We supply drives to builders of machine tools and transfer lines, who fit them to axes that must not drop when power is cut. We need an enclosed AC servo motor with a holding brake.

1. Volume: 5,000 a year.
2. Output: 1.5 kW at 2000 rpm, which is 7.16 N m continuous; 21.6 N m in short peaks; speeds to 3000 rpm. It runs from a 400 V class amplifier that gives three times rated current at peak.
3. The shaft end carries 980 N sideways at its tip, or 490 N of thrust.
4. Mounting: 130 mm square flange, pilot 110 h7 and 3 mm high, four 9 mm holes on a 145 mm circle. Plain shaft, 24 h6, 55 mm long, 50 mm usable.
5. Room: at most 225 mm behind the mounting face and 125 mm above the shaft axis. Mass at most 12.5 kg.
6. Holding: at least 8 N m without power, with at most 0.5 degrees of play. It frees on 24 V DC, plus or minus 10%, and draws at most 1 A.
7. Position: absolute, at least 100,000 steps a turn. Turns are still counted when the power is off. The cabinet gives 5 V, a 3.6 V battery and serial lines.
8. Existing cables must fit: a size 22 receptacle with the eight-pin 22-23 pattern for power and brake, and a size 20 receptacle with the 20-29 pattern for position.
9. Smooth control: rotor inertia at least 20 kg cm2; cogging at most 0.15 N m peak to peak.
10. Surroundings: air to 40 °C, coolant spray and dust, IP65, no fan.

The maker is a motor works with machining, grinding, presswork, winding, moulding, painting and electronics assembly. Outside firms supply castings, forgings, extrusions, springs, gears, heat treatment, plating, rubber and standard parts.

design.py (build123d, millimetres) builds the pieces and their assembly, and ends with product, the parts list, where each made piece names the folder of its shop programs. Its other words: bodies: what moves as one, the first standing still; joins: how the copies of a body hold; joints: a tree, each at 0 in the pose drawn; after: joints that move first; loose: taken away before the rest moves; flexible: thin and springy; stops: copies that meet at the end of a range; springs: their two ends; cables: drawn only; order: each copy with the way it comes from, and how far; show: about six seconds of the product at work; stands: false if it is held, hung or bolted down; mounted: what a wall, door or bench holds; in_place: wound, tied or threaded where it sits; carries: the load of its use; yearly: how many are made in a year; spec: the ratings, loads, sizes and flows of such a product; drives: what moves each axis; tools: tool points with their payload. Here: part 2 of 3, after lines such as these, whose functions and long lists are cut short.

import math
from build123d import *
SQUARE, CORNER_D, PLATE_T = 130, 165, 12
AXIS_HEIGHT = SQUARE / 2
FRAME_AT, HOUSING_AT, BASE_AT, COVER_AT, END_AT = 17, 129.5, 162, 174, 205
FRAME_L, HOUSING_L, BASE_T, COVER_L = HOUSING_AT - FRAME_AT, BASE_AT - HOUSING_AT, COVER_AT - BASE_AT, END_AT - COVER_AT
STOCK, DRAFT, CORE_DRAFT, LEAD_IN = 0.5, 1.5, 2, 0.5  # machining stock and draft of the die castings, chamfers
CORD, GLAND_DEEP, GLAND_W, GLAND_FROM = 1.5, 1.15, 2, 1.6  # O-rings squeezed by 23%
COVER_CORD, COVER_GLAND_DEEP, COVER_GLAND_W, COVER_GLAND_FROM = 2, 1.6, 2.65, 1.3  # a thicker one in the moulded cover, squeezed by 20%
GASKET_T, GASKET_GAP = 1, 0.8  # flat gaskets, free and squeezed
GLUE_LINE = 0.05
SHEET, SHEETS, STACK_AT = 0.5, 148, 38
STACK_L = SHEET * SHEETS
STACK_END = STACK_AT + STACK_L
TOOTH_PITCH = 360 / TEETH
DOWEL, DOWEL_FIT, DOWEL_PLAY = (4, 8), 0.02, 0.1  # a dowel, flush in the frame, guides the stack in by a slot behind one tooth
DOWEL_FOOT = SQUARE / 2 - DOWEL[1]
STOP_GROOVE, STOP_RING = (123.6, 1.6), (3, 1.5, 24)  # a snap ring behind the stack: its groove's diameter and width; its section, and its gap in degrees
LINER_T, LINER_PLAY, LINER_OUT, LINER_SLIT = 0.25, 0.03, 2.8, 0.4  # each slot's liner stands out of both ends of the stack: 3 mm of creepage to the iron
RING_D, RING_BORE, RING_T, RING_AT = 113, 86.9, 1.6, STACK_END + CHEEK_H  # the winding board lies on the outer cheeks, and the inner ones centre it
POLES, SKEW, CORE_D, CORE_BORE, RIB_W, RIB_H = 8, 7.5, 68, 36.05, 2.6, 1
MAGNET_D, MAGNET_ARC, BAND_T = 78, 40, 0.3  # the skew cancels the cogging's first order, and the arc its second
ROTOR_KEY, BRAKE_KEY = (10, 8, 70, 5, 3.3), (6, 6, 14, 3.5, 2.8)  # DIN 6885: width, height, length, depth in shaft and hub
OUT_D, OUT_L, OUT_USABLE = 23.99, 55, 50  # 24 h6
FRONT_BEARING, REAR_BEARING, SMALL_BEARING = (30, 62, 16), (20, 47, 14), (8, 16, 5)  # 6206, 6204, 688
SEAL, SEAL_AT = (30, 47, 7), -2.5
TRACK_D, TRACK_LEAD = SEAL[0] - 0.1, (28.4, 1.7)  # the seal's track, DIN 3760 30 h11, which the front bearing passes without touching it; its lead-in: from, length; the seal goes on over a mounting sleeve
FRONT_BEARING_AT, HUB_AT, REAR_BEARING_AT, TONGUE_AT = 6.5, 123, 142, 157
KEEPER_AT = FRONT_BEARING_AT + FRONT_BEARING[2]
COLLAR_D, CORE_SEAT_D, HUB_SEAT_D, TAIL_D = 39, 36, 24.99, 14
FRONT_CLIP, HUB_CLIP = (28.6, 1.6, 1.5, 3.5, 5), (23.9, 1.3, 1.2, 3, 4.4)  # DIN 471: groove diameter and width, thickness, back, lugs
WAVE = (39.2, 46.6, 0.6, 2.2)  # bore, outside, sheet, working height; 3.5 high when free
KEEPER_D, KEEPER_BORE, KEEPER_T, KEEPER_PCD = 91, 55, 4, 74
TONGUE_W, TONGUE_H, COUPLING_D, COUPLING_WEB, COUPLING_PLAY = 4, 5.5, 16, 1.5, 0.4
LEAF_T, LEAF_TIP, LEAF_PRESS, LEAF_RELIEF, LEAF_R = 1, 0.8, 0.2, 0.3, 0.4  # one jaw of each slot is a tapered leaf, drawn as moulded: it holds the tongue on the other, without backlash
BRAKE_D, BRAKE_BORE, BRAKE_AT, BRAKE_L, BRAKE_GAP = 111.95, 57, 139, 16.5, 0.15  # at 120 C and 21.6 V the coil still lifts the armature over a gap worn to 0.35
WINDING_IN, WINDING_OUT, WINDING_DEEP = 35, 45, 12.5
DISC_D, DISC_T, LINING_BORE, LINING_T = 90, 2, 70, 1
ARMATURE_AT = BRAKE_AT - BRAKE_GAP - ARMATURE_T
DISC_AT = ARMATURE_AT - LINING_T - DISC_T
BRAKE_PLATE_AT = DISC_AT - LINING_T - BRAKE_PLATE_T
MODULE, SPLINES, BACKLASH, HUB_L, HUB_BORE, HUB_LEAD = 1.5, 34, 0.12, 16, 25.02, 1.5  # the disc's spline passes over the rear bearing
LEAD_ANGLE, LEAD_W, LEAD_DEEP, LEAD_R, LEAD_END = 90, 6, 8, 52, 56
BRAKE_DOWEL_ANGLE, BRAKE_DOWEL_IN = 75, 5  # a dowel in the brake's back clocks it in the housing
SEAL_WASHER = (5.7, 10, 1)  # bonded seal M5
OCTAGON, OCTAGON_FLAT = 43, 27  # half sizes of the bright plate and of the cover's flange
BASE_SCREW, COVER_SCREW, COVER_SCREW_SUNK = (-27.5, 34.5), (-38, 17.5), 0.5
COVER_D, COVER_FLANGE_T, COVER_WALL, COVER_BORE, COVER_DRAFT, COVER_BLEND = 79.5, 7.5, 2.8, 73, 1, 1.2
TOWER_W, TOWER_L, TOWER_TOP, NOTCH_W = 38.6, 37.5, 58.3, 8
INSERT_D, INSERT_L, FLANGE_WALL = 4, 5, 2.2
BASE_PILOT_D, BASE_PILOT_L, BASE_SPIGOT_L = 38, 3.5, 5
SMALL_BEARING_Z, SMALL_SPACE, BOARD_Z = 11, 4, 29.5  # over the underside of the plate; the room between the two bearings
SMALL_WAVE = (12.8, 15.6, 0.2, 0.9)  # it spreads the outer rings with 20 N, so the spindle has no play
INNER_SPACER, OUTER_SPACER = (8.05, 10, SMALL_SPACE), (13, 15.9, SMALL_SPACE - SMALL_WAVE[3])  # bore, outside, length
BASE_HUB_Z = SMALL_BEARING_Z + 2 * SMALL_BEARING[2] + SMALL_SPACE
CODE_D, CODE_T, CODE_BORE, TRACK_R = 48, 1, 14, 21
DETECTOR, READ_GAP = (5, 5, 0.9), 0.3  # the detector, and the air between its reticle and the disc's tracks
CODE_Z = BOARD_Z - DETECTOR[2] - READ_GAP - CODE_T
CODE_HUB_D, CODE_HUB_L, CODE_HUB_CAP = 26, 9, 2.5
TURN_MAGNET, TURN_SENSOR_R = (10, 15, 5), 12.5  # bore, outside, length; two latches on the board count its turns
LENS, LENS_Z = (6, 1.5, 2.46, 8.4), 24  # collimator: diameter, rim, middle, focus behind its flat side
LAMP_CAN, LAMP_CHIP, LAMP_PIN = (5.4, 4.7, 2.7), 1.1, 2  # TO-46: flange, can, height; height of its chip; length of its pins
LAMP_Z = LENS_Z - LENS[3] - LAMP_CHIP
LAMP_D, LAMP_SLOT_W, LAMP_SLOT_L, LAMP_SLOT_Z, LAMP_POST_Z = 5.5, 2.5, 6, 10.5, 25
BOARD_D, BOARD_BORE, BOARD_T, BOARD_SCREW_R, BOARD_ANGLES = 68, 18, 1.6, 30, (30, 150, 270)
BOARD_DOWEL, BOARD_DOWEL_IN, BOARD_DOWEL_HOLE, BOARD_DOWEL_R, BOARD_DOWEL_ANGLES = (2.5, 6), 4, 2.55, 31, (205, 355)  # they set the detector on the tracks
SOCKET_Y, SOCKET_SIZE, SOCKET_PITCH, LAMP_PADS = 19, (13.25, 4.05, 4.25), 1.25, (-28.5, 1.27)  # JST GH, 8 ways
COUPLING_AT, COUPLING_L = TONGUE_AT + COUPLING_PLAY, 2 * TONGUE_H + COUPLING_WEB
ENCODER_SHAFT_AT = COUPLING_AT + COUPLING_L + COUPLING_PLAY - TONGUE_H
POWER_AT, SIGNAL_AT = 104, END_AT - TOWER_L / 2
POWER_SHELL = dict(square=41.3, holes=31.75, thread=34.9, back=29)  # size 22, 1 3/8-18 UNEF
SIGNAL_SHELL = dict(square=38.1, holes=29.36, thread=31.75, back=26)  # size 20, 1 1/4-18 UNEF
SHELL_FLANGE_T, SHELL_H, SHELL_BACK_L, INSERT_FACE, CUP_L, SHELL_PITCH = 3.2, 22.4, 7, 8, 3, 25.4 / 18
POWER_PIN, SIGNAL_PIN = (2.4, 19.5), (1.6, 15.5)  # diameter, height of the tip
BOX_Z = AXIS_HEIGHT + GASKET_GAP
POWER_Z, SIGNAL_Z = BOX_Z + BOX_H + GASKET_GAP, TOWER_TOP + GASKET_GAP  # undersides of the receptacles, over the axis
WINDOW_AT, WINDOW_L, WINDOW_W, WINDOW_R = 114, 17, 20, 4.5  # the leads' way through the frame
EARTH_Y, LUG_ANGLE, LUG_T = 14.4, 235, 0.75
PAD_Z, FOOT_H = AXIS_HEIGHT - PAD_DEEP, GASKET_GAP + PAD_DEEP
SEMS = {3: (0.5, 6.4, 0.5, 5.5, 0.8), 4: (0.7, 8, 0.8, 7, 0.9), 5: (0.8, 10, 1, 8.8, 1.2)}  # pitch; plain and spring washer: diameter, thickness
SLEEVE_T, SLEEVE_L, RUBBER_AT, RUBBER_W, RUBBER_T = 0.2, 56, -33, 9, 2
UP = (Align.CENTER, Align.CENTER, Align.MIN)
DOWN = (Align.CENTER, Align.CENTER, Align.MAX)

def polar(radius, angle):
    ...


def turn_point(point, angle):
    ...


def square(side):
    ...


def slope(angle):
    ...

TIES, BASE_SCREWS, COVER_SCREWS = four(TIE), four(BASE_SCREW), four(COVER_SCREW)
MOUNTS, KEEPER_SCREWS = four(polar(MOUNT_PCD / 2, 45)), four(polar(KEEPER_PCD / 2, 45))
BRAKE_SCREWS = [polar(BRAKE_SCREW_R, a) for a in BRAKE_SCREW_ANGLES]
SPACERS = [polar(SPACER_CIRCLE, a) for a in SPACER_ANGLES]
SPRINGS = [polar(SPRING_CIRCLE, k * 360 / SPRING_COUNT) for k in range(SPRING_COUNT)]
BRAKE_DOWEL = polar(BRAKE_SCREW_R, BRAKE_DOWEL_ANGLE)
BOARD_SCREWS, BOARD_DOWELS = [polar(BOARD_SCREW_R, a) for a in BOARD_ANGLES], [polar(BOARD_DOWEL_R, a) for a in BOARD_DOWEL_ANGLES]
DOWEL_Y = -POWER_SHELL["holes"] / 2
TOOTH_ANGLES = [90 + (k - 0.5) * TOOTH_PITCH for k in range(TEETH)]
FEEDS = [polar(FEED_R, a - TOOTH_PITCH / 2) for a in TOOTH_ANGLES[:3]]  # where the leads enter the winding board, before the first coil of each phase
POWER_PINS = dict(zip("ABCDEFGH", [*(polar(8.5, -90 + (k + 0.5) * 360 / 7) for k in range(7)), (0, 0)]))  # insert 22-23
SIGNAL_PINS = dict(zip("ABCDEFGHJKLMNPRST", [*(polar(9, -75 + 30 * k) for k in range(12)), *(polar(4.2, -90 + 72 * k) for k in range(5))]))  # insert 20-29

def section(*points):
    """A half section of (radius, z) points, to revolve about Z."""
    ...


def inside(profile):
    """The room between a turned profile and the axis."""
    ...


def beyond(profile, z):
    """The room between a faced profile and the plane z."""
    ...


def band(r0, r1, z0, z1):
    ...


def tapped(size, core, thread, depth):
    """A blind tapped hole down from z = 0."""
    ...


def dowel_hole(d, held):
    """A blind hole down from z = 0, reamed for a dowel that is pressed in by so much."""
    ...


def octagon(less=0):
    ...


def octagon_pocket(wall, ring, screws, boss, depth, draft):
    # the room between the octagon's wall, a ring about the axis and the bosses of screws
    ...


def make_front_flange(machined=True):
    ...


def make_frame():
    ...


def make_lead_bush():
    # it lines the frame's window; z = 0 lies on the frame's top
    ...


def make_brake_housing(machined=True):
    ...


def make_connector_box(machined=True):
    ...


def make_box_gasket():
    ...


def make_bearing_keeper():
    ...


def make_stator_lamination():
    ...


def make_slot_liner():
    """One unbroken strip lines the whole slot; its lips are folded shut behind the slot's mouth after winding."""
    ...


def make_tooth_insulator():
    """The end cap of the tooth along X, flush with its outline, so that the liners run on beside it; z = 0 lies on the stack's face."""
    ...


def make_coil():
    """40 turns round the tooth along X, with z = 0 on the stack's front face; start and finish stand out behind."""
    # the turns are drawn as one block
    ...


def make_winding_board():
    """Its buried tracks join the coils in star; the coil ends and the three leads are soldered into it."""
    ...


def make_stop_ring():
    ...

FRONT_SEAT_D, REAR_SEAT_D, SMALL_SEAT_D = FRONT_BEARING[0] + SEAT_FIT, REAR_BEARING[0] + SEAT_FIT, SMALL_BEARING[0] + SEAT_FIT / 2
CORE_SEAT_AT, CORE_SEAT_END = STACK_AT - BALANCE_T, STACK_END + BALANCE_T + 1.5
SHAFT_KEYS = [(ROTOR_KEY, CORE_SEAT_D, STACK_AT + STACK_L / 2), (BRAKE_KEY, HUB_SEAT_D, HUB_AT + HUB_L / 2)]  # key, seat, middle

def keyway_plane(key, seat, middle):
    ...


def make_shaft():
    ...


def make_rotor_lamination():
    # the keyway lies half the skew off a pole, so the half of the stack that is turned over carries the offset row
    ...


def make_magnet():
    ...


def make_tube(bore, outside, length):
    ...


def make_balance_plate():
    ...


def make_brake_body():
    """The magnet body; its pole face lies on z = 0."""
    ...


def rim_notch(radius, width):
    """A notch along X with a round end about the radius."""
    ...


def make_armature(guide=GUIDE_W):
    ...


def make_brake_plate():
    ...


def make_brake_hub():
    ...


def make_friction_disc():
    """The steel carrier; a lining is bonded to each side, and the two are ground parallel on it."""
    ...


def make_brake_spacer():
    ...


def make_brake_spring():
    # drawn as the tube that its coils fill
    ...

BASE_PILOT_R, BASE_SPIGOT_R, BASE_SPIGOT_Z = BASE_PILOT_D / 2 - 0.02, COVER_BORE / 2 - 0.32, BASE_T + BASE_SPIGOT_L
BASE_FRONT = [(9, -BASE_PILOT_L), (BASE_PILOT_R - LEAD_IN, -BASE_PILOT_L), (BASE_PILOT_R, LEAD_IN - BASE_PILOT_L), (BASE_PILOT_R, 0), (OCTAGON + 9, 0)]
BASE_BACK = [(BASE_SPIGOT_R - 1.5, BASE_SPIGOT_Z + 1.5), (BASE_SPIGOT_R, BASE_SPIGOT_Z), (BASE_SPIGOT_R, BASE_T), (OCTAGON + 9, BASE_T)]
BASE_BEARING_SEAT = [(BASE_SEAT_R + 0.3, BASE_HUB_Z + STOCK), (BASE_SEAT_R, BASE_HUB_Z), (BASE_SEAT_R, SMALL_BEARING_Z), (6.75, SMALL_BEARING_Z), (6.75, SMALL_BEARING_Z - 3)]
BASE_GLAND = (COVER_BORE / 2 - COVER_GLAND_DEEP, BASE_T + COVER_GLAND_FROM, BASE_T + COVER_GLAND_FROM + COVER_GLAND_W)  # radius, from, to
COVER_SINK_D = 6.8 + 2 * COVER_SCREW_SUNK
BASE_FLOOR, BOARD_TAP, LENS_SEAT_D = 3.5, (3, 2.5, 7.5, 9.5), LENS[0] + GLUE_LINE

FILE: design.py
def make_encoder_base(machined=True):
    with BuildPart() as base:
        with BuildSketch(Plane.XY.offset(-STOCK)):
            add(octagon())
        extrude(amount=BASE_T + 2 * STOCK, taper=DRAFT)
        # pilot, dust wall, bearing hub, lamp post and board posts
        revolve(inside([(BASE_PILOT_R + 0.4, -BASE_PILOT_L - STOCK), (BASE_PILOT_R + 0.6, 0), (BASE_SPIGOT_R + 0.6, BASE_T), (BASE_SPIGOT_R + 0.4, BASE_SPIGOT_Z),
                        (34.6, BASE_SPIGOT_Z + 2), (34.2, BOARD_Z - 1)]), Axis.Z)
        revolve(inside([(30.2, BASE_FLOOR), (31.2, BASE_FLOOR + 1), (32, BOARD_Z - 1)]), Axis.Z, mode=Mode.SUBTRACT)
        with Locations((0, 0, -STOCK)):
            add(octagon_pocket(3, 34.4, BASE_SCREWS + COVER_SCREWS, 4.4, BASE_T - 3.2, CORE_DRAFT), mode=Mode.SUBTRACT)
        for screws, d in ((BASE_SCREWS, 4.5), (COVER_SCREWS, 3.4)):
            with Locations(*[(x, y, -STOCK) for x, y in screws]):
                Cone(d / 2 - 0.1, d / 2 - 0.45, BASE_T + 2 * STOCK, align=UP, mode=Mode.SUBTRACT)
        revolve(inside([(15.5, BASE_FLOOR), (14.5, BASE_FLOOR + 1), (14, SMALL_BEARING_Z), (11.9, SMALL_BEARING_Z + 2), (11.5, BASE_HUB_Z + STOCK)]), Axis.Z)
        with BuildSketch(Plane.XY.offset(BASE_FLOOR)):
            with Locations(*BOARD_SCREWS, *BOARD_DOWELS):
                Circle(3.9)
        extrude(amount=BOARD_Z + STOCK - BASE_FLOOR, taper=CORE_DRAFT)
        with BuildSketch(Plane.XY.offset(BASE_FLOOR)):
            with Locations((-TRACK_R, 0)):
                Circle(5)
        extrude(amount=LAMP_POST_Z - BASE_FLOOR, taper=CORE_DRAFT)
        with BuildSketch(Plane.XY.offset(BASE_FLOOR)):
            with Locations((6 - TRACK_R, 0)):
                Rectangle(6, 5)
        extrude(amount=SMALL_BEARING_Z - 1 - BASE_FLOOR, taper=CORE_DRAFT)
        with Locations((-TRACK_R, 0, LAMP_POST_Z)):
            Cone(1.9, 2.5, LAMP_POST_Z - LAMP_SLOT_Z + 2, align=DOWN, mode=Mode.SUBTRACT)
        revolve(inside([(11.5, -BASE_PILOT_L - STOCK), (10.7, SMALL_BEARING_Z - 2), (6.4, SMALL_BEARING_Z - 2), (6.2, SMALL_BEARING_Z + STOCK), (7.2, SMALL_BEARING_Z + STOCK),
                        (7.7, BASE_HUB_Z + STOCK)]), Axis.Z, mode=Mode.SUBTRACT)
        if machined:
            revolve(beyond(BASE_FRONT, -BASE_PILOT_L - 1), Axis.Z, mode=Mode.SUBTRACT)
            revolve(beyond(BASE_BACK, BOARD_Z + 1), Axis.Z, mode=Mode.SUBTRACT)
            revolve(inside(BASE_BEARING_SEAT), Axis.Z, mode=Mode.SUBTRACT)
            revolve(band(BASE_GLAND[0], COVER_BORE / 2, *BASE_GLAND[1:]), Axis.Z, mode=Mode.SUBTRACT)
            split(bisect_by=Plane.XY.offset(BOARD_Z), keep=Keep.BOTTOM)
            with Locations(*[(x, y, BOARD_Z) for x, y in BOARD_SCREWS]):
                add(tapped(*BOARD_TAP), mode=Mode.SUBTRACT)
            with Locations((-TRACK_R, 0, LAMP_Z)):
                Cylinder(LAMP_D / 2, BOARD_Z, align=UP, mode=Mode.SUBTRACT)
            with Locations((-TRACK_R, 0, LENS_Z)):
                Cylinder(LENS_SEAT_D / 2, BOARD_Z, align=UP, mode=Mode.SUBTRACT)
            with Locations((-TRACK_R, 0, LAMP_SLOT_Z)):
                Box(LAMP_SLOT_L, LAMP_SLOT_W, BOARD_Z, align=(Align.MAX, Align.CENTER, Align.MIN), mode=Mode.SUBTRACT)
            with Locations(*[(x, y, BOARD_Z) for x, y in BOARD_DOWELS]):
                add(dowel_hole(BOARD_DOWEL[0], BOARD_DOWEL_IN), mode=Mode.SUBTRACT)
            with Locations(*BASE_SCREWS):
                Hole(4.5 / 2)
            with Locations(*[Location((x, y, 0), (180, 0, 0)) for x, y in COVER_SCREWS]):
                CounterSinkHole(3.4 / 2, COVER_SINK_D / 2, counter_sink_angle=90)
    return base.part


TOWER_FACE = Plane((0, TOWER_TOP, COVER_L - TOWER_L / 2), x_dir=(0, 0, 1), z_dir=(0, 1, 0))


def cover_room():
    # the inside of the drum
    depth = COVER_L - COVER_WALL
    with BuildPart() as room:
        revolve(inside([(COVER_BORE / 2 + 0.4, 0), (COVER_BORE / 2, 1), (COVER_BORE / 2 - depth * slope(COVER_DRAFT), depth)]), Axis.Z)
        fillet(room.edges().sort_by(Axis.Z)[-1], 1)
    return room.part


def tower_room():
    # the inside of the tower, its window into the drum and its screw holes
    with BuildPart() as room:
        with BuildSketch(TOWER_FACE):
            Rectangle(TOWER_L - 2 * COVER_WALL, TOWER_W - 2 * COVER_WALL - 0.6)
            with Locations(*square(SIGNAL_SHELL["holes"] + 4.4)):
                RectangleRounded(11.6, 11.6, 3.5, mode=Mode.SUBTRACT)
        extrude(amount=-28, taper=COVER_DRAFT)
        revolve(inside([(COVER_D / 2, 0), (COVER_D / 2 - COVER_L * slope(COVER_DRAFT), COVER_L)]), Axis.Z, mode=Mode.SUBTRACT)
        with Locations((0, 0, COVER_FLANGE_T)):
            Box(COVER_D, 2 * (OCTAGON + 0.3 + COVER_WALL), TOWER_L, align=DOWN, mode=Mode.SUBTRACT)
        with BuildSketch(TOWER_FACE):
            with Locations((4.5, 0)):
                RectangleRounded(19, 20, 3)
        extrude(amount=-26, taper=COVER_DRAFT)
        with Locations(TOWER_FACE):
            for x, y in square(SIGNAL_SHELL["holes"]):
                with Locations((x, y)):
                    Cylinder(INSERT_D / 2, INSERT_L + 1, align=DOWN)
                    Cone(1.6, INSERT_D / 2, 21.5 if x > 0 else 12, align=DOWN)
    return room.part


def screw_notches(width):
    with BuildSketch() as notches:
        with Locations(*[Location((x, y), 135 + 90 * k) for k, (x, y) in enumerate(BASE_SCREWS)]):
            add(rim_notch(0, width))
    return notches.sketch


def flange_room():
    # the pockets in the underside of the cover's flange and the holes for its inserts
    depth = COVER_FLANGE_T - COVER_WALL
    with BuildPart() as room:
        add(octagon_pocket(FLANGE_WALL, COVER_BORE / 2 + FLANGE_WALL, COVER_SCREWS, INSERT_D, depth, COVER_DRAFT))
        extrude(screw_notches(NOTCH_W + 2 * FLANGE_WALL), amount=depth, taper=-COVER_DRAFT, mode=Mode.SUBTRACT)
        with Locations(*COVER_SCREWS):
            Cylinder(INSERT_D / 2, INSERT_L + 0.5, align=UP)
    return room.part


def cover_blend():
    """The cove between the drum and its flange."""
    r, z = COVER_D / 2 - (COVER_FLANGE_T + COVER_BLEND) * slope(COVER_DRAFT) - 0.02, COVER_FLANGE_T
    with BuildPart() as cove:
        with BuildSketch(Plane.XZ):
            with Locations((r - 1, z - 1)):
                Rectangle(COVER_BLEND + 1, COVER_BLEND + 1, align=Align.MIN)
            with Locations((r + COVER_BLEND, z + COVER_BLEND - 0.02)):
                Circle(COVER_BLEND, mode=Mode.SUBTRACT)
        revolve(axis=Axis.Z)
        extrude(screw_notches(NOTCH_W + 0.6), amount=COVER_L, mode=Mode.SUBTRACT)
    return cove.part


def make_encoder_cover(hollow=True):
    narrower, ahead = COVER_L * slope(COVER_DRAFT), TOWER_L - COVER_L
    with BuildPart() as cover:
        revolve(inside([(COVER_D / 2, 0), (COVER_D / 2 - narrower, COVER_L)]), Axis.Z)
        fillet(cover.edges().sort_by(Axis.Z)[-1], 0.8)
        with BuildSketch(Plane.XZ.offset(-TOWER_TOP)):  # the tower, which overhangs the plate
            side = [(TOWER_W / 2 - ahead * slope(COVER_DRAFT), -ahead), (TOWER_W / 2, 0), (TOWER_W / 2 - narrower, COVER_L)]
            Polygon(*side, *((-x, z) for x, z in side[::-1]), align=None)
        extrude(amount=TOWER_TOP - 20)
        with BuildSketch(Plane.YZ):
            Polygon((0, 0), (0, -ahead), (OCTAGON + 0.5, -ahead), (OCTAGON + 0.3, 0), align=None)
        extrude(amount=TOWER_W, both=True, mode=Mode.SUBTRACT)
        with BuildSketch():
            add(octagon())
            add(screw_notches(NOTCH_W), mode=Mode.SUBTRACT)  # the mounting screws bear on the plate
        extrude(amount=COVER_FLANGE_T, taper=COVER_DRAFT)
        add(cover_blend())
        if hollow:
            add(cover_room(), mode=Mode.SUBTRACT)
            add(tower_room(), mode=Mode.SUBTRACT)
            add(flange_room(), mode=Mode.SUBTRACT)
    return cover.part


FLANK = TONGUE_W / 2
COUPLING_SLOT = [(-FLANK - 0.4, 0), (FLANK + 0.15, 0), (FLANK - LEAF_PRESS, 0.5), (FLANK + LEAF_RELIEF, TONGUE_H), (-FLANK, TONGUE_H), (-FLANK, 0.4)]  # across, deep
BEHIND_LEAF = [(FLANK - LEAF_PRESS + LEAF_TIP, 0), (COUPLING_D, 0), (COUPLING_D, TONGUE_H), (FLANK + LEAF_RELIEF + LEAF_T, TONGUE_H)]
COUPLING_SIDES = [Plane.XZ, Plane((0, 0, COUPLING_L), x_dir=(0, 1, 0), z_dir=(-1, 0, 0))]


def beside_leaf(corners):
    """The room on one side of a leaf, rounded at the leaf's root."""
    with BuildSketch() as room:
        Polygon(*corners, align=None)
        fillet(room.vertices().group_by(Axis.Y)[-1].filter_by_position(Axis.X, 0, COUPLING_D / 2), LEAF_R)
    return room.sketch


def make_coupling_disc():
    # the floating disc of the Oldham coupling
    with BuildPart() as disc:
        revolve(inside([(COUPLING_D / 2 - 0.1, 0), (COUPLING_D / 2, TONGUE_H + COUPLING_WEB / 2), (COUPLING_D / 2 - 0.1, COUPLING_L)]), Axis.Z)
        with BuildSketch(*COUPLING_SIDES):
            add(beside_leaf(COUPLING_SLOT))
            add(beside_leaf(BEHIND_LEAF))
        extrude(amount=COUPLING_D, both=True, mode=Mode.SUBTRACT)
    return disc.part


ENCODER_SHOULDER = BASE_AT + SMALL_BEARING_Z - ENCODER_SHAFT_AT
ENCODER_SHAFT_L = BASE_AT + BASE_HUB_Z + CODE_HUB_L - CODE_HUB_CAP - 0.5 - ENCODER_SHAFT_AT
ENCODER_SHAFT = [(TAIL_D / 2, 0), (TAIL_D / 2, TONGUE_H - 0.3), (5, TONGUE_H - 0.3), (5, ENCODER_SHOULDER), (SMALL_SEAT_D / 2, ENCODER_SHOULDER),
                 (SMALL_SEAT_D / 2, ENCODER_SHAFT_L - 0.4), (SMALL_SEAT_D / 2 - 0.4, ENCODER_SHAFT_L)]
ENCODER_TAP = (3, 2.5, 7, 9)


def make_encoder_shaft():
    with BuildPart() as shaft:
        revolve(inside(ENCODER_SHAFT), Axis.Z)
        with Locations((0, 0, ENCODER_SHAFT_L)):
            add(tapped(*ENCODER_TAP), mode=Mode.SUBTRACT)
        with Locations(*[(0, way * (TONGUE_W + TAIL_D) / 2) for way in (1, -1)]):
            Box(2 * TAIL_D, TAIL_D, TONGUE_H, align=UP, mode=Mode.SUBTRACT)
    return shaft.part


CODE_SEAT = CODE_Z - BASE_HUB_Z
CODE_HUB_FRONT = [(5.1, 0), (5.1, 1), (CODE_HUB_D / 2, 1), (CODE_HUB_D / 2, CODE_SEAT)]
TURN_SEAT_R, TURN_SEAT = (TURN_MAGNET[0] - GLUE_LINE) / 2, CODE_HUB_L - TURN_MAGNET[2]
CODE_HUB_BACK = [(TURN_SEAT_R - 0.3, CODE_HUB_L), (TURN_SEAT_R, CODE_HUB_L - 0.3), (TURN_SEAT_R, TURN_SEAT), (CODE_BORE / 2 - 0.35, TURN_SEAT), (CODE_BORE / 2 - 0.05, TURN_SEAT - 0.3),
                 (CODE_BORE / 2 - 0.05, CODE_SEAT), (CODE_HUB_D / 2, CODE_SEAT)]
CODE_HUB_BORE = [(SMALL_BEARING[0] / 2 + 0.3, 0), (SMALL_BEARING[0] / 2 + 0.015, 0.3), (SMALL_BEARING[0] / 2 + 0.015, CODE_HUB_L - CODE_HUB_CAP)]


def make_disc_hub():
    # the end screw clamps it, the inner rings and their spacer; the disc has 0.1 of room on it, to be centred by its tracks before its cement is cured
    with BuildPart() as hub:
        revolve(inside([*CODE_HUB_FRONT, *CODE_HUB_BACK[-2::-1]]), Axis.Z)
        revolve(inside(CODE_HUB_BORE), Axis.Z, mode=Mode.SUBTRACT)
        Hole(3.4 / 2)
    return hub.part


def make_encoder_board():
    with BuildPart() as board:
        Cylinder(BOARD_D / 2, BOARD_T, align=UP)
        Hole(BOARD_BORE / 2)
        with Locations(*BOARD_SCREWS):
            Hole(3.2 / 2)
        with Locations(*BOARD_DOWELS):
            Hole(BOARD_DOWEL_HOLE / 2)
    return board.part


def make_inner_spacer():
    return make_tube(*INNER_SPACER)


def make_outer_spacer():
    return make_tube(*OUTER_SPACER)


# ======== Bought parts

def make_receptacle(shell, pins, pin):
    # shell and insert; z = 0 is the underside of the flange; the thread is drawn as rings
    crest, root = shell["thread"] / 2, shell["thread"] / 2 - 0.85
    turns = [SHELL_FLANGE_T + 1.5 + k * SHELL_PITCH for k in range(11)]
    thread = [point for z in turns for point in ((root, z), (crest, z + 0.55), (crest, z + 0.75), (root, z + 1.3))]
    with BuildPart() as receptacle:
        with BuildSketch():
            RectangleRounded(shell["square"], shell["square"], 4)
            with Locations(*square(shell["holes"])):
                Circle(3.2 / 2, mode=Mode.SUBTRACT)
        extrude(amount=SHELL_FLANGE_T)
        revolve(inside([(shell["back"] / 2, -SHELL_BACK_L), (shell["back"] / 2, 1), (root, 1), *thread, (root, SHELL_H - 0.3), (root - 0.3, SHELL_H), (root - 1.2, SHELL_H),
                        (root - 1.2, INSERT_FACE)]), Axis.Z)
        with Locations((1.6 - root, 0, INSERT_FACE)):
            Box(2, 2, SHELL_H - INSERT_FACE - 1, align=UP)  # the polarising key, on the side toward the shaft
        with Locations(*pins.values()):
            Hole(pin[0] / 2)
    return receptacle.part


def make_contact(d, tip):
    with BuildPart() as contact:
        revolve(inside([(d / 2 + 0.4, -SHELL_BACK_L - CUP_L), (d / 2 + 0.4, -SHELL_BACK_L), (d / 2, -SHELL_BACK_L), (d / 2, tip)]), Axis.Z)
        fillet(contact.edges().sort_by(Axis.Z)[-1], 0.45 * d)
    return contact.part


def make_receptacle_gasket(shell):
    with BuildPart() as gasket:
        with BuildSketch():
            RectangleRounded(shell["square"], shell["square"], 4)
            Circle(shell["back"] / 2 + 0.3, mode=Mode.SUBTRACT)
            with Locations(*square(shell["holes"])):
                Circle(3.4 / 2, mode=Mode.SUBTRACT)
        extrude(amount=GASKET_T)
    return gasket.part


HEADS = {"cap": {3: (5.5, 3, 2.5), 4: (7, 4, 3), 5: (8.5, 5, 4)}, "pan": {3: (5.6, 2.4, 3), 4: (8, 3.1, 4.4)}, "sunk": {3: (6.72, 1.86, 2), 4: (8.96, 2.48, 2.5)},
         "button": {4: (7.6, 2.2, 2.5)}}  # across, high, drive


def washers(d):
    return SEMS[d][2] + SEMS[d][4]


def make_screw(head, d, length, sems=False):
    """z = 0 bears on the work (a countersunk head's top); sems: with captive plain and spring washers."""
    across, high, drive = HEADS[head][d]
    _, plain_d, plain_t, spring_d, _ = SEMS[d]
    under = washers(d) if sems else 0
    top = 0 if head == "sunk" else under + high
    shank = [(0.38 * d, under - length), (d / 2, under - length + 0.12 * d)]
    rings = [(d / 2, 0), (plain_d / 2, 0), (plain_d / 2, plain_t), (spring_d / 2, plain_t), (spring_d / 2, under - 0.2), (d / 2 + 0.6, under - 0.2), (d / 2 + 0.6, under)] if sems else [(d / 2, 0)]
    with BuildPart() as screw:
        if head == "sunk":
            revolve(inside([*shank, (d / 2, -high), (across / 2, 0)]), Axis.Z)
        else:
            revolve(inside([*shank, *rings, (across / 2, under), (across / 2, top)]), Axis.Z)
            fillet(screw.edges().sort_by(Axis.Z)[-1], {"cap": 0.1 * d, "pan": 0.6 * high, "button": 0.85 * high}[head])
        with BuildSketch(Plane.XY.offset(top)):
            if head == "pan":
                Rectangle(drive, 0.22 * d)
                Rectangle(0.22 * d, drive)
            else:
                RegularPolygon(drive / 2, 6, major_radius=False)
        extrude(amount=-0.55 * high, mode=Mode.SUBTRACT)
    return screw.part


def make_bearing_ring(size, outer):
    # the inner ring with its raceway, or the outer ring with two seals and the row of balls, which is drawn as a ring
    bore, outside, width = size
    high, pitch = (outside - bore) / 2, (outside + bore) / 4
    ball, lip, rim = 0.29 * high, bore / 2 + 0.32 * high, outside / 2 - 0.3 * high
    with BuildPart() as ring:
        add(make_tube(2 * rim, outside, width) if outer else make_tube(bore, 2 * lip, width))
        chamfer(ring.edges().filter_by(GeomType.CIRCLE).group_by(SortBy.RADIUS)[-1 if outer else 0], 0.3)
        with Locations((0, 0, width / 2)):
            Torus(pitch, ball + 0.02 * (not outer), mode=Mode.ADD if outer else Mode.SUBTRACT)
        for z in (0.04 * width, 0.88 * width) if outer else ():
            revolve(band(lip + 0.2, rim, z, z + 0.08 * width), Axis.Z)
    return ring.part


def make_oil_seal():
    r, room, w = TRACK_D / 2, (SEAL[1] - TRACK_D) / 2, SEAL[2]
    case = [(0.93, 0), (1, 0.1), (1, 0.9), (0.93, 1), (0.76, 1), (0.72, 0.95), (0.72, 0.28)]
    lips = [(0.3, 0.28), (0.25, 0.42), (0.3, 0.56), (0.3, 0.76), (0.36, 0.8), (0.36, 0.88), (0.3, 0.95), (0.23, 0.95), (0, 0.72), (0.205, 0.28), (0.21, 0.18), (0, 0.1), (0, 0.04), (0.22, 0)]
    with BuildPart() as seal:
        revolve(section(*[(r + a * room, b * w) for a, b in case], *[(r + a * w, b * w) for a, b in lips]), Axis.Z)
        with Locations((0, 0, 0.66 * w)):
            Torus(r + 0.34 * w, 0.07 * w)  # the garter spring
    return seal.part


def make_circlip(clip):
    groove, _, thick, back, lug = clip
    r, gap, wide = groove / 2, 4.2, 4
    across = (gap + wide) / 2
    with BuildPart() as ring:
        with BuildSketch():
            with Locations((0, 0.2 * back)):
                Circle(r + 0.8 * back)
            with Locations((-across, -0.6 * r), (across, -0.6 * r)):
                Rectangle(wide, r + lug, align=(Align.CENTER, Align.MAX))
            Circle(r + lug, mode=Mode.INTERSECT)
            Circle(r, mode=Mode.SUBTRACT)
            Rectangle(gap, r + 2 * lug, align=(Align.CENTER, Align.MAX), mode=Mode.SUBTRACT)
            with Locations(*[(way * across, -math.sqrt((r + lug - 2) ** 2 - across**2)) for way in (1, -1)]):
                Circle(1, mode=Mode.SUBTRACT)
        extrude(amount=thick)
    return ring.part


def make_wave_washer(size):
    bore, outside, sheet, high = size
    wave = (high - sheet) / 2
    rims = [Edge.make_spline([(*polar(d / 2, a), wave + polar(wave, 3 * a)[0]) for a in range(0, 360, 10)], periodic=True) for d in (bore, outside)]
    with BuildPart() as washer:
        extrude(Face.make_surface_from_curves(*rims), amount=sheet, dir=(0, 0, 1))
    return washer.part


def make_key(key):
    with BuildPart() as part:
        with BuildSketch():
            SlotOverall(key[2], key[0])
        extrude(amount=key[1])
        chamfer(part.faces().sort_by(Axis.Z)[0].edges() + part.faces().sort_by(Axis.Z)[-1].edges(), 0.3)
    return part.part


def make_o_ring(bore, cord=CORD):
    with BuildPart() as ring:
        Torus((bore + cord) / 2, cord / 2)
    return ring.part


def make_dowel(d, length):
    with BuildPart() as dowel:
        Cylinder(d / 2, length, align=UP)
        chamfer(dowel.edges().filter_by(GeomType.CIRCLE), d / 10)
    return dowel.part


def make_insert():
    with BuildPart() as insert:
        revolve(band(3 / 2, INSERT_D / 2, -INSERT_L, 0), Axis.Z)
    return insert.part


LUG_BARREL_D, LUG_L = 3.3, 11


def make_earth_lug():
    with BuildPart() as lug:
        with BuildSketch():
            Circle(4)
            Rectangle(6.8, 2.8, align=(Align.MIN, Align.CENTER))
            Circle(4.3 / 2, mode=Mode.SUBTRACT)
        extrude(amount=LUG_T)
        with BuildSketch(Plane.YZ.offset(LUG_L)):
            with Locations((0, LUG_BARREL_D / 2)):
                Circle(LUG_BARREL_D / 2)
                Circle(LUG_BARREL_D / 2 - LUG_T, mode=Mode.SUBTRACT)
        extrude(amount=-4.8)
    return lug.part


def make_lamp():
    flange, can, high = LAMP_CAN
    with BuildPart() as lamp:
        Cylinder(can / 2, high, align=UP)
        fillet(lamp.edges().sort_by(Axis.Z)[-1], 0.3)
        Cylinder(flange / 2, 0.3, align=UP)
        with Locations((LAMP_PADS[1], 0), (-LAMP_PADS[1], 0)):
            Box(0.45, 0.45, LAMP_PIN, align=DOWN)
    return lamp.part


def make_lens():
    d, rim, middle, _ = LENS
    with BuildPart() as lens:
        with BuildSketch(Plane.XZ):
            with BuildLine():
                Polyline((0, middle), (0, 0), (d / 2, 0), (d / 2, rim))
                TangentArc((0, middle), (d / 2, rim), tangent=(1, 0))
            make_face()
        revolve(axis=Axis.Z)
    return lens.part


def make_block(*size):
    with BuildPart() as block:
        Box(*size, align=UP)
    return block.part


def make_harness_plug(tight=0.04):
    """It goes into the socket along -Y, with a rib as its key."""
    wide, deep, high = SOCKET_SIZE
    with BuildPart() as plug:
        with Locations((0, 1.7, high / 2)):
            Box(wide - 2.4 + tight, deep + 1.4, high - 1.8)
        with Locations((0, 1.7, high - 0.8)):
            Box(3, deep + 1.4, 0.8)
    return plug.part


def make_board_socket():
    with BuildPart() as socket:
        Box(*SOCKET_SIZE, align=UP)
        add(make_harness_plug(tight=0), mode=Mode.SUBTRACT)
    return socket.part


def make_rubber_band():
    """A rubber band wound several times round the sleeve."""
    with BuildPart() as rubber:
        with BuildSketch(Plane.XZ):
            with Locations((OUT_D / 2 + SLEEVE_T + 0.02 + RUBBER_T / 2, RUBBER_W / 2)):
                RectangleRounded(RUBBER_T, RUBBER_W, 0.45 * RUBBER_T)
        revolve(axis=Axis.Z)
    return rubber.part


# ======== Places

MOTOR = Location(Plane((0, 0, AXIS_HEIGHT), x_dir=(0, 1, 0), z_dir=(1, 0, 0)))


def on_axis(z, at=(0, 0), angle=0, flip=False):
    """A place at station z; flip turns the piece over about its Y."""
    return MOTOR * Pos(*at, z) * Rot(0, 0, angle) * Rot(0, 180 * flip, 0)


def on_top(station, height, at=(0, 0)):
    return Location((station + at[0], at[1], AXIS_HEIGHT + height))


def spot(z, x, y):
    return Vector(z, x, AXIS_HEIGHT + y)


def lead(d, colour, *corners):
    """A wire along straight legs, with each corner rounded as widely as its legs allow."""
    legs = [b - a for a, b in zip(corners, corners[1:])]
    room = [leg.length / (1 if k in (0, len(legs) - 1) else 2) for k, leg in enumerate(legs)]
    stops = [(corners[0], legs[0])]
    for k, corner in enumerate(corners[1:-1]):
        back = min(room[k], room[k + 1])
        stops += [(corner - legs[k].normalized() * back, legs[k]), (corner + legs[k + 1].normalized() * back, legs[k + 1])]
    stops.append((corners[-1], legs[-1]))
    kept = [stop for stop, after in zip(stops, stops[1:]) if (stop[0] - after[0]).length > 0.5 or stop is stops[0]] + stops[-1:]
    kept = [stop for k, stop in enumerate(kept) if k != 1 or (stop[0] - kept[0][0]).length > 0.5]
    return {"d": d, "finish": f"{colour} plastic", "through": [["stator", [round(v, 2) for v in at], [round(v, 3) for v in way.normalized()]] for at, way in kept]}


def feed(phase, before=0):
    """Where a phase's lead enters the winding board."""
    return spot(RING_AT - before, *FEEDS[phase])


def power_cup(pin, drop=0):
    x, y = POWER_PINS[pin]
    return spot(POWER_AT + x, y, POWER_Z - SHELL_BACK_L - CUP_L - drop)

# Each lead of the power receptacle makes a loop in the front of the box, so that the receptacle lifts out for soldering. Corners: station, across, height
LOOPS = {"A": ((87.5, -12.5, 72.5), (82.5, 8.5, 64.5), (108.5, 2, 72.5), (116.5, 6.5, 58.5), (114.5, 21, 57)),
         "B": ((78, 1.5, 71.5), (78.5, -11.5, 66), (108, -8.5, 71), (116, -6, 58), (114.5, -21, 56.5)),
         "C": ((88, 9, 69.5), (89.5, -7, 68), (112, -3, 73)),
         "D": ((77, 11, 72), (79.5, -6, 66.5)),
         "G": ((93, -8, 65.5), (77.5, 2.5, 80.5), (118.5, 2, 73.5), (117, -1.5, 60), (127, -1, 56)),
         "H": ((86, -9.5, 72.5), (78, 6, 74), (118.5, 2.5, 78), (119.5, 2.5, 58), (126, 1.5, 57))}


def power_lead(d, colour, pin, *ends):
    return lead(d, colour, power_cup(pin), power_cup(pin, 3 * d + 0.2), *(spot(*corner) for corner in LOOPS[pin]), *ends)


def phase_lead(colour, pin, phase):
    return power_lead(2, colour, pin, feed(phase, 6.2), feed(phase))


def lug_barrel(out):
    x, y = polar(LUG_L + out, LUG_ANGLE)
    return spot(POWER_AT + x, EARTH_Y + y, PAD_Z + LUG_BARREL_D / 2)


def brake_lead(pin, side):
    way = lambda z, r: spot(z, *turn_point((r, side), LEAD_ANGLE))
    turn = BRAKE_AT + LEAD_DEEP - 2
    return power_lead(1.3, "blue", pin, way(BRAKE_PLATE_AT + 4, LEAD_R + 2), way(turn, LEAD_R + 2), way(turn, WINDING_OUT - 0.3))


def signal_lead(pin, way, colour):
    """Down behind the socket, out to one side, up again and down into the plug: the slack lets the cover come off."""
    x, y = SIGNAL_PINS[pin]
    across, behind, socket = (3.5 - way) * SOCKET_PITCH, END_AT - 5.8, BASE_AT + BOARD_Z + BOARD_T + SOCKET_SIZE[2] / 2
    middle, mouth = math.copysign(7.5, across), SOCKET_Y + 4.4
    cup, bend, far = spot(SIGNAL_AT + x, y, SIGNAL_Z - SHELL_BACK_L - CUP_L), abs(middle - across), 2 * middle - across
    return lead(0.9, colour, cup, cup - Vector(0, 0, 4), spot(behind, across, 37), spot(behind, across, 15 - bend), spot(behind, far, 15 - bend), spot(socket + 1, far, mouth + bend),
                spot(socket, across, mouth + bend), spot(socket, across, mouth))


LAMP_FOOT = BASE_AT + LAMP_Z - LAMP_PIN


def lamp_lead(side, colour, *under):
    pad = LAMP_PADS[0], side * LAMP_PADS[1]
    return lead(0.7, colour, spot(LAMP_FOOT, side * LAMP_PADS[1] - TRACK_R, 0), *under, spot(LAMP_FOOT - 1.2, *pad), spot(BASE_AT + BOARD_Z, *pad))


def copies(name, last, first=1):
    return [f"{name}-{k}" for k in range(first, last + 1)]


def sems(kind, d, length, finish, washer="plain"):
    return {"bought": f"sems screw, {kind} M{d}x{length}, with captive spring and {washer} washers", "material": "steel", "finish": finish,
            "threads": [{"male": True, "d": d, "pitch": SEMS[d][0], "from": [0, 0, min(0, washers(d) - length + 22)], "to": [0, 0, washers(d) - length]}]}


def put(names, way, travel):
    return {"put": [names] if isinstance(names, str) else names, "from": way, "travel": travel}


if __name__ == "__main__":
    stator_lamination, rotor_lamination, insulator, coil = make_stator_lamination(), make_rotor_lamination(), make_tooth_insulator(), make_coil()
    magnet, balance_plate, spring, spacer, insert = make_magnet(), make_balance_plate(), make_brake_spring(), make_brake_spacer(), make_insert()
    small_inner, small_outer, frame_ring = make_bearing_ring(SMALL_BEARING, False), make_bearing_ring(SMALL_BEARING, True), make_o_ring(119)
    power_contact, signal_contact = make_contact(*POWER_PIN), make_contact(*SIGNAL_PIN)
    tie_bolt, brake_screw, keeper_screw = make_screw("cap", 5, 160, True), make_screw("cap", 5, 16), make_screw("button", 4, 12)
    plate_screw, base_screw, cover_screw = make_screw("sunk", 4, 20), make_screw("cap", 4, 18), make_screw("sunk", 3, 16)
    box_screw, tower_screw, board_screw = make_screw("pan", 3, 35, True), make_screw("pan", 3, 10, True), make_screw("pan", 3, 8, True)
    seal_washer, gland, half = make_tube(*SEAL_WASHER), GLAND_FROM + GLAND_W / 2, SHEETS // 2
    board_top, small_seats = BASE_AT + BOARD_Z + BOARD_T, [BASE_AT + SMALL_BEARING_Z + k * (SMALL_BEARING[2] + SMALL_SPACE) for k in (0, 1)]
    liner, lining, board_dowel = make_slot_liner(), make_tube(LINING_BORE, DISC_D, LINING_T), make_dowel(*BOARD_DOWEL)
    squeeze = (GASKET_T + GASKET_GAP) / 2
    assembly = Compound(children=[
        on_axis(FRAME_AT) * make_frame(),  # Frame-1
        on_axis(0) * make_front_flange(),  # Front flange-1
        on_axis(HOUSING_AT) * make_brake_housing(),  # Brake housing-1
        *[on_axis(z) * frame_ring for z in (FRAME_AT + gland, HOUSING_AT - gland)],  # Frame O-ring
        *[on_axis(BASE_AT, at) * tie_bolt for at in TIES],  # Tie bolt
        Location((72, SQUARE / 2, AXIS_HEIGHT), (-90, 0, 0)) * make_block(46, 26, 0.15),  # Rating label-1
        *[on_axis(STACK_AT + k * SHEET) * stator_lamination for k in range(SHEETS)],  # Stator lamination
        on_top(POWER_AT, DOWEL_FOOT, (0, DOWEL_Y)) * make_dowel(*DOWEL),  # Stator dowel-1
        on_axis(STACK_END, angle=90 + STOP_RING[2] / 2) * make_stop_ring(),  # Stator ring-1
        *[on_axis(STACK_AT, angle=a + 180, flip=True) * insulator for a in TOOTH_ANGLES],  # Tooth insulator
        *[on_axis(STACK_END, angle=a) * insulator for a in TOOTH_ANGLES],  # Tooth insulator
        *[on_axis(STACK_AT - LINER_OUT, angle=a + TOOTH_PITCH / 2) * liner for a in TOOTH_ANGLES],  # Slot liner
        *[on_axis(STACK_AT, angle=a) * coil for a in TOOTH_ANGLES],  # Coil
        on_axis(RING_AT) * make_winding_board(),  # Winding board-1
        on_axis(0) * make_shaft(),  # Shaft-1
        on_axis(0) * keyway_plane(*SHAFT_KEYS[0]).location * make_key(ROTOR_KEY),  # Rotor key-1
        *[on_axis(STACK_AT + (k + (k >= half)) * SHEET, flip=k >= half) * rotor_lamination for k in range(SHEETS)],  # Rotor lamination
        *[on_axis(z) * balance_plate for z in (CORE_SEAT_AT, STACK_END)],  # Balance plate
        *[on_axis(STACK_AT + row * STACK_L / 2 + GLUE_LINE, angle=k * 360 / POLES + (0.5 - row) * SKEW - MAGNET_ARC / 2) * magnet for row in (0, 1) for k in range(POLES)],  # Magnet
        on_axis(STACK_AT) * make_tube(MAGNET_D, MAGNET_D + 2 * BAND_T, STACK_L),  # Retaining band-1
        on_axis(FRONT_BEARING_AT) * make_bearing_ring(FRONT_BEARING, False),  # Front bearing inner-1
        on_axis(FRONT_BEARING_AT) * make_bearing_ring(FRONT_BEARING, True),  # Front bearing outer-1
        on_axis(FRONT_BEARING_AT - FRONT_CLIP[2]) * make_circlip(FRONT_CLIP),  # Front circlip-1
        on_axis(KEEPER_AT) * make_bearing_keeper(),  # Bearing keeper-1
        *[on_axis(KEEPER_AT + KEEPER_T, at) * keeper_screw for at in KEEPER_SCREWS],  # Keeper screw
        on_axis(SEAL_AT + SEAL[2], flip=True) * make_oil_seal(),  # Oil seal-1
        on_axis(REAR_BEARING_AT) * make_bearing_ring(REAR_BEARING, False),  # Rear bearing inner-1
        on_axis(REAR_BEARING_AT) * make_bearing_ring(REAR_BEARING, True),  # Rear bearing outer-1
        on_axis(REAR_BEARING_AT + REAR_BEARING[2]) * make_wave_washer(WAVE),  # Wave washer-1
        on_axis(0) * keyway_plane(*SHAFT_KEYS[1]).location * make_key(BRAKE_KEY),  # Hub key-1
        on_axis(HUB_AT, angle=90) * make_brake_hub(),  # Brake hub-1
        on_axis(HUB_AT + HUB_L) * make_circlip(HUB_CLIP),  # Hub circlip-1
        on_axis(BRAKE_AT) * make_brake_body(),  # Brake body-1
        on_axis(BRAKE_AT + BRAKE_L - BRAKE_DOWEL_IN, BRAKE_DOWEL) * make_dowel(*DOWEL),  # Brake dowel-1
        on_axis(BRAKE_AT + 0.5) * make_tube(2 * WINDING_IN + 0.6, 2 * WINDING_OUT - 0.6, WINDING_DEEP - 0.5),  # Brake coil-1
        *[on_axis(BRAKE_AT - BRAKE_GAP, at) * spring for at in SPRINGS],  # Brake spring
        on_axis(ARMATURE_AT) * make_armature(),  # Armature-1
        on_axis(DISC_AT, angle=90) * make_friction_disc(),  # Friction disc-1
        *[on_axis(z) * lining for z in (DISC_AT - LINING_T, DISC_AT + DISC_T)],  # Brake lining
        *[on_axis(BRAKE_AT, at, flip=True) * spacer for at in SPACERS],  # Brake spacer
        on_axis(BRAKE_PLATE_AT) * make_brake_plate(),  # Brake plate-1
        *[on_axis(BRAKE_PLATE_AT, at, flip=True) * plate_screw for at in SPACERS],  # Plate screw
        *[on_axis(BASE_AT, at) * seal_washer for at in BRAKE_SCREWS],  # Sealing washer
        *[on_axis(BASE_AT + SEAL_WASHER[2], at) * brake_screw for at in BRAKE_SCREWS],  # Brake screw
        on_axis(COUPLING_AT) * make_coupling_disc(),  # Coupling disc-1
        on_axis(BASE_AT) * make_encoder_base(),  # Encoder base-1
        on_axis(BASE_AT - GLAND_DEEP / 2) * make_o_ring(BASE_PILOT_D),  # Base O-ring-1
        *[on_axis(COVER_AT, at) * base_screw for at in BASE_SCREWS],  # Base screw
        on_axis(ENCODER_SHAFT_AT) * make_encoder_shaft(),  # Encoder shaft-1
        *[on_axis(z) * small_inner for z in small_seats],  # Encoder bearing inner
        *[on_axis(z) * small_outer for z in small_seats],  # Encoder bearing outer
        on_axis(small_seats[1] - SMALL_SPACE) * make_inner_spacer(),  # Inner spacer-1
        on_axis(small_seats[1] - SMALL_SPACE) * make_outer_spacer(),  # Outer spacer-1
        on_axis(small_seats[1] - SMALL_WAVE[3]) * make_wave_washer(SMALL_WAVE),  # Encoder wave washer-1
        on_axis(BASE_AT + BASE_HUB_Z) * make_disc_hub(),  # Disc hub-1
        on_axis(BASE_AT + CODE_Z) * make_tube(CODE_BORE, CODE_D, CODE_T),  # Code disc-1
        on_axis(BASE_AT + BASE_HUB_Z + TURN_SEAT) * make_tube(*TURN_MAGNET),  # Turn magnet-1
        on_axis(BASE_AT + BASE_HUB_Z + CODE_HUB_L) * make_screw("cap", 3, 8),  # Hub screw-1
        on_axis(BASE_AT + LAMP_Z, (-TRACK_R, 0)) * make_lamp(),  # Lamp-1
        on_axis(BASE_AT + LENS_Z, (-TRACK_R, 0)) * make_lens(),  # Collimator-1
        *[on_axis(BASE_AT + BOARD_Z - BOARD_DOWEL_IN, at) * board_dowel for at in BOARD_DOWELS],  # Board dowel
        on_axis(BASE_AT + BOARD_Z) * make_encoder_board(),  # Encoder board-1
        on_axis(BASE_AT + BOARD_Z, (-TRACK_R, 0), flip=True) * make_block(*DETECTOR),  # Detector-1
        on_axis(board_top, (0, SOCKET_Y)) * make_board_socket(),  # Board socket-1
        on_axis(board_top, (0, SOCKET_Y)) * make_harness_plug(),  # Harness plug-1
        *[on_axis(board_top, at) * board_screw for at in BOARD_SCREWS],  # Board screw
        on_axis(COVER_AT + COVER_GLAND_FROM + COVER_GLAND_W / 2) * make_o_ring(69, COVER_CORD),  # Cover O-ring-1
        on_axis(COVER_AT) * make_encoder_cover(),  # Encoder cover-1
        *[on_axis(COVER_AT, at, flip=True) * insert for at in COVER_SCREWS],  # Insert
        *[on_top(SIGNAL_AT, TOWER_TOP, at) * insert for at in square(SIGNAL_SHELL["holes"])],  # Insert
        *[on_axis(BASE_AT + COVER_SCREW_SUNK, at, flip=True) * cover_screw for at in COVER_SCREWS],  # Cover screw
        on_top(SIGNAL_AT, SIGNAL_Z - squeeze) * make_receptacle_gasket(SIGNAL_SHELL),  # Encoder receptacle gasket-1
        on_top(SIGNAL_AT, SIGNAL_Z) * make_receptacle(SIGNAL_SHELL, SIGNAL_PINS, SIGNAL_PIN),  # Encoder receptacle-1
        *[on_top(SIGNAL_AT, SIGNAL_Z, at) * signal_contact for at in SIGNAL_PINS.values()],  # Encoder contact
        *[on_top(SIGNAL_AT, SIGNAL_Z + SHELL_FLANGE_T, at) * tower_screw for at in square(SIGNAL_SHELL["holes"])],  # Tower screw
        on_top(WINDOW_AT, AXIS_HEIGHT) * make_lead_bush(),  # Lead bush-1
        on_top(POWER_AT, PAD_Z, (0, EARTH_Y)) * Rot(0, 0, LUG_ANGLE) * make_earth_lug(),  # Earth lug-1
        on_top(POWER_AT, PAD_Z + LUG_T, (0, EARTH_Y)) * make_screw("pan", 4, 8, True),  # Earth screw-1
        on_top(POWER_AT, BOX_Z - squeeze) * make_box_gasket(),  # Box gasket-1
        on_top(POWER_AT, BOX_Z) * make_connector_box(),  # Connector box-1
        on_top(POWER_AT, POWER_Z - squeeze) * make_receptacle_gasket(POWER_SHELL),  # Power receptacle gasket-1
        on_top(POWER_AT, POWER_Z) * make_receptacle(POWER_SHELL, POWER_PINS, POWER_PIN),  # Power receptacle-1
        *[on_top(POWER_AT, POWER_Z, at) * power_contact for at in POWER_PINS.values()],  # Power contact
        *[on_top(POWER_AT, POWER_Z + SHELL_FLANGE_T, at) * box_screw for at in square(POWER_SHELL["holes"])],  # Box screw
        on_axis(OUT_USABLE - OUT_L - SLEEVE_L) * make_tube(OUT_D + 0.04, OUT_D + 0.04 + 2 * SLEEVE_T, SLEEVE_L),  # Packing sleeve-1
        on_axis(RUBBER_AT) * make_rubber_band(),  # Rubber band-1
    ])

FRONT, BACK, ABOVE = [-1, 0, 0], [1, 0, 0], [0, 0, 1]
RELEASED = {"brake": BRAKE_GAP, "float": BRAKE_GAP / 2}
PAINT, BLACK, BRIGHT = "#2a2d32 paint", "blackened steel", "bright steel"
STATOR_SHEETS, ROTOR_SHEETS, MAGNETS = copies("Stator lamination", SHEETS), copies("Rotor lamination", SHEETS), copies("Magnet", 2 * POLES)
ROTOR_PACKS = {"front pack": ROTOR_SHEETS[:SHEETS // 2], "rear pack": ROTOR_SHEETS[SHEETS // 2:]}
POWER_UNIT, SIGNAL_UNIT = "receptacle CE05-2A22-23PD (MS3102 size 22), 8 pins, 500 V 23 A, earth pin D bonded to the shell", "receptacle MS3102A20-29P, 17 pins, 13 A"

product = {
    "name": "AC servo motor with holding brake, 130 mm flange, 1.5 kW",
    "yearly": 5000,
    "pieces": {
        "Frame": {"folder": "frame", "material": "aluminium 6063-T6", "finish": PAINT},
        "Front flange": {"folder": "front_flange", "material": "aluminium A380", "finish": PAINT},
        "Brake housing": {"folder": "brake_housing", "material": "aluminium A380", "finish": PAINT},
        "Connector box": {"folder": "connector_box", "material": "aluminium A380", "finish": PAINT},
        "Box gasket": {"folder": "box_gasket", "material": "rubber NBR", "finish": "black rubber"},
        "Lead bush": {"folder": "lead_bush", "material": "rubber FKM", "finish": "black rubber"},
        "Bearing keeper": {"folder": "bearing_keeper", "material": "structural steel S355", "finish": "zinc steel"},
        "Stator lamination": {"folder": "stator_lamination", "material": "electrical steel M400-50A", "finish": "steel"},
        "Tooth insulator": {"folder": "tooth_insulator", "material": "PPS-GF40", "finish": "#d8cf9a plastic"},
        "Winding board": {"folder": "winding_board", "material": "FR4", "finish": "green plastic"},
        "Shaft": {"folder": "shaft", "material": "steel C45", "finish": BRIGHT},
        "Rotor lamination": {"folder": "rotor_lamination", "material": "electrical steel M400-50A", "finish": "steel"},
        "Balance plate": {"folder": "balance_plate", "material": "stainless steel 304", "finish": "stainless steel"},
        "Brake hub": {"folder": "brake_hub", "material": "steel C45", "finish": BLACK},
        "Brake body": {"folder": "brake_body", "material": "mild steel S235", "finish": "zinc steel"},
        "Armature": {"folder": "armature", "material": "mild steel S235", "finish": "steel"},
        "Brake plate": {"folder": "brake_plate", "material": "mild steel S235", "finish": "steel"},
        "Friction disc": {"folder": "friction_disc", "material": "structural steel S355", "finish": "steel"},
        "Brake spacer": {"folder": "brake_spacer", "material": "free-cutting steel 11SMnPb30", "finish": BLACK},
        "Brake spring": {"folder": "brake_spring", "material": "spring steel", "finish": "steel"},
        "Coupling disc": {"folder": "coupling_disc", "material": "PA6-GF30", "finish": "black plastic"},
        "Encoder base": {"folder": "encoder_base", "material": "aluminium A380", "finish": "aluminium"},
        "Encoder shaft": {"folder": "encoder_shaft", "material": "stainless steel 303", "finish": "stainless steel"},
        "Inner spacer": {"folder": "inner_spacer", "material": "stainless steel 303", "finish": "stainless steel"},
        "Outer spacer": {"folder": "outer_spacer", "material": "stainless steel 303", "finish": "stainless steel"},
        "Disc hub": {"folder": "disc_hub", "material": "brass C360", "finish": "brass"},
        "Encoder board": {"folder": "encoder_board", "material": "FR4", "finish": "green plastic"},
        "Encoder cover": {"folder": "encoder_cover", "material": "PBT-GF30 V0", "finish": "#2b2b30 plastic"},
        "Coil": {"bought": "enamelled copper wire 1.0 mm, class F, 40 turns, 0.173 ohm", "material": "copper", "finish": "copper", "grams": 56},
        "Slot liner": {"bought": "slot insulation strip 0.25 thick, aramid and polyester laminate NMN, class F, 9 kV", "material": "aramid paper", "finish": "#efe6cf plastic", "grams": 1},
        "Brake coil": {"bought": "brake coil 24 V DC 19 W, 670 turns of enamelled copper wire 0.355 mm, potted", "material": "copper", "finish": "copper", "grams": 160},
        "Brake lining": {"bought": "friction lining ring 90 x 70 x 1 for holding brakes, resin-bonded aramid fibre, friction 0.40 dry on steel, 0.30 at least", "material": "friction lining",
                         "finish": "#5a4632 plastic", "grams": 4.8},
        "Magnet": {"bought": "arc magnet NdFeB N38SH, R39 x R34 x 36.9, ends ground to +-0.05, 40 degrees, magnetised parallel", "material": "neodymium", "finish": "nickel", "grams": 35.2},
        "Retaining band": {"bought": "resin-impregnated glass banding tape, 0.3 thick", "material": "glass fibre", "finish": "#c9c08f plastic", "grams": 10.3},
        "Front bearing inner": {"bought": "deep groove ball bearing 6206-2RS, 30 x 62 x 16", "material": "steel", "finish": BRIGHT, "grams": 60},
        "Front bearing outer": {"bought": "deep groove ball bearing 6206-2RS, 30 x 62 x 16", "material": "steel", "finish": BRIGHT, "grams": 140},
        "Rear bearing inner": {"bought": "BEARING 6204"},
        "Rear bearing outer": {"bought": "BEARING 6204"},
        "Encoder bearing inner": {"bought": "BEARING 688"},
        "Encoder bearing outer": {"bought": "BEARING 688"},
        "Oil seal": {"bought": "rotary shaft seal 30 x 47 x 7, type AS, nbr", "material": "rubber", "finish": "black rubber", "grams": 15.8},
        "Front circlip": {"bought": "shaft circlip DIN 471 30 x 1.5, groove 28.6 x 1.6", "material": "spring steel", "finish": BLACK, "grams": 3.2, "flexible": True},
        "Hub circlip": {"bought": "shaft circlip DIN 471 25 x 1.2, groove 23.9 x 1.3", "material": "spring steel", "finish": BLACK, "grams": 1.8, "flexible": True},
        "Wave washer": {"bought": "wave spring washer for bearing 6204, 46.6 x 39.2 x 0.6, 90 N", "material": "spring steel", "finish": BRIGHT, "grams": 2.3, "flexible": True},
        "Encoder wave washer": {"bought": "wave spring washer for bearing 625, 15.6 x 12.8 x 0.2, 20 N", "material": "spring steel", "finish": BRIGHT, "grams": 0.098, "flexible": True},
        "Stator ring": {"bought": "flat wire snap ring for a bore of 122, 3 x 1.5, groove 123.6 x 1.6", "material": "spring steel", "finish": BLACK, "grams": 12.5, "flexible": True},
        "Rotor key": {"bought": "parallel key DIN6885 A 10 x 8 x 70, steel C45", "material": "steel C45", "finish": BRIGHT, "grams": 42},
        "Hub key": {"bought": "parallel key DIN6885 A 6 x 6 x 14, steel C45", "material": "steel C45", "finish": BRIGHT, "grams": 3.6},
        "Frame O-ring": {"bought": "ORING 119x1.5", "material": "rubber NBR"},
        "Base O-ring": {"bought": "ORING 38x1.5", "material": "rubber NBR"},
        "Cover O-ring": {"bought": "ORING 69x2", "material": "rubber NBR"},
        "Sealing washer": {"bought": "bonded seal M5, 5.7 x 10 x 1, nitrile", "material": "steel", "finish": BLACK, "grams": 0.4},
        "Stator dowel": {"bought": "ISO2338 4x8"},
        "Brake dowel": {"bought": "ISO2338 4x8"},
        "Board dowel": {"bought": "ISO2338 2.5x6"},
        "Tie bolt": sems("socket head", 5, 160, BLACK),
        "Box screw": sems("cross-recessed pan head", 3, 35, BLACK),  # set with thread sealant
        "Tower screw": sems("cross-recessed pan head", 3, 10, "nickel"),
        "Earth screw": sems("cross-recessed pan head", 4, 8, "zinc steel", "toothed"),
        "Board screw": sems("cross-recessed pan head", 3, 8, "zinc steel"),
        "Base screw": {"bought": "ISO4762 M4x18", "finish": BLACK},  # set with thread sealant
        # the five kinds of screw below are set with threadlocker; the keeper's are tightened to 0.8 N m
        "Keeper screw": {"bought": "ISO7380 M4x12"},
        "Brake screw": {"bought": "ISO4762 M5x16", "finish": BLACK},
        "Plate screw": {"bought": "ISO10642 M4x20"},
        "Cover screw": {"bought": "ISO10642 M3x16"},
        "Hub screw": {"bought": "ISO4762 M3x8"},
        "Insert": {"bought": "INSERT M3x5"},
        "Code disc": {"bought": "glass code disc 48 x 14 x 1, chromium tracks, 1024 lines and an absolute code, 17 bits interpolated", "material": "glass", "finish": "clear", "grams": 4},
        "Lamp": {"bought": "infrared point-source LED, TO-46 with flat window, 0.15 mm emitter, 850 nm, 20 mA, 0.03 W", "material": "steel", "finish": "nickel", "grams": 0.3},
        "Collimator": {"bought": "singlet lens 6 mm, plano-convex, f 10 mm, glass", "material": "glass", "finish": "clear glass", "grams": 0.14},
        "Turn magnet": {"bought": "ring magnet 15 x 10 x 5, magnetised across, neodymium", "material": "neodymium magnet", "finish": "nickel", "grams": 3.68},
        "Detector": {"bought": "photodiode array chip for absolute encoders, with reticle and lamp control, optoQFN 5 x 5, 3.3 V", "material": "epoxy", "finish": "black plastic", "grams": 0.1},
        "Board socket": {"bought": "board socket JST SM08B-GHS-TB, 8 ways, 1 A", "material": "PA6", "finish": "beige plastic", "grams": 0.3},
        "Harness plug": {"bought": "keyed plug JST GHR-08V-S with crimp contacts, 1 A", "material": "PA6", "finish": "white plastic", "grams": 0.2},
        "Power receptacle": {"bought": POWER_UNIT, "material": "aluminium", "finish": "#25262b paint", "grams": 36},
        "Power contact": {"bought": POWER_UNIT, "material": "brass", "finish": "silver", "grams": 1.2},
        "Encoder receptacle": {"bought": SIGNAL_UNIT, "material": "aluminium", "finish": "#25262b paint", "grams": 30},
        "Encoder contact": {"bought": SIGNAL_UNIT, "material": "brass", "finish": "silver", "grams": 0.5},
        "Power receptacle gasket": {"bought": "flange gasket for MS3102 size 22", "material": "rubber CR", "finish": "black rubber", "grams": 1.3},
        "Encoder receptacle gasket": {"bought": "flange gasket for MS3102 size 20", "material": "rubber CR", "finish": "black rubber", "grams": 1.2},
        "Earth lug": {"bought": "bare crimp ring terminal M4, 0.5-1.5 mm2", "material": "copper, tinned", "finish": "tin", "grams": 0.6},
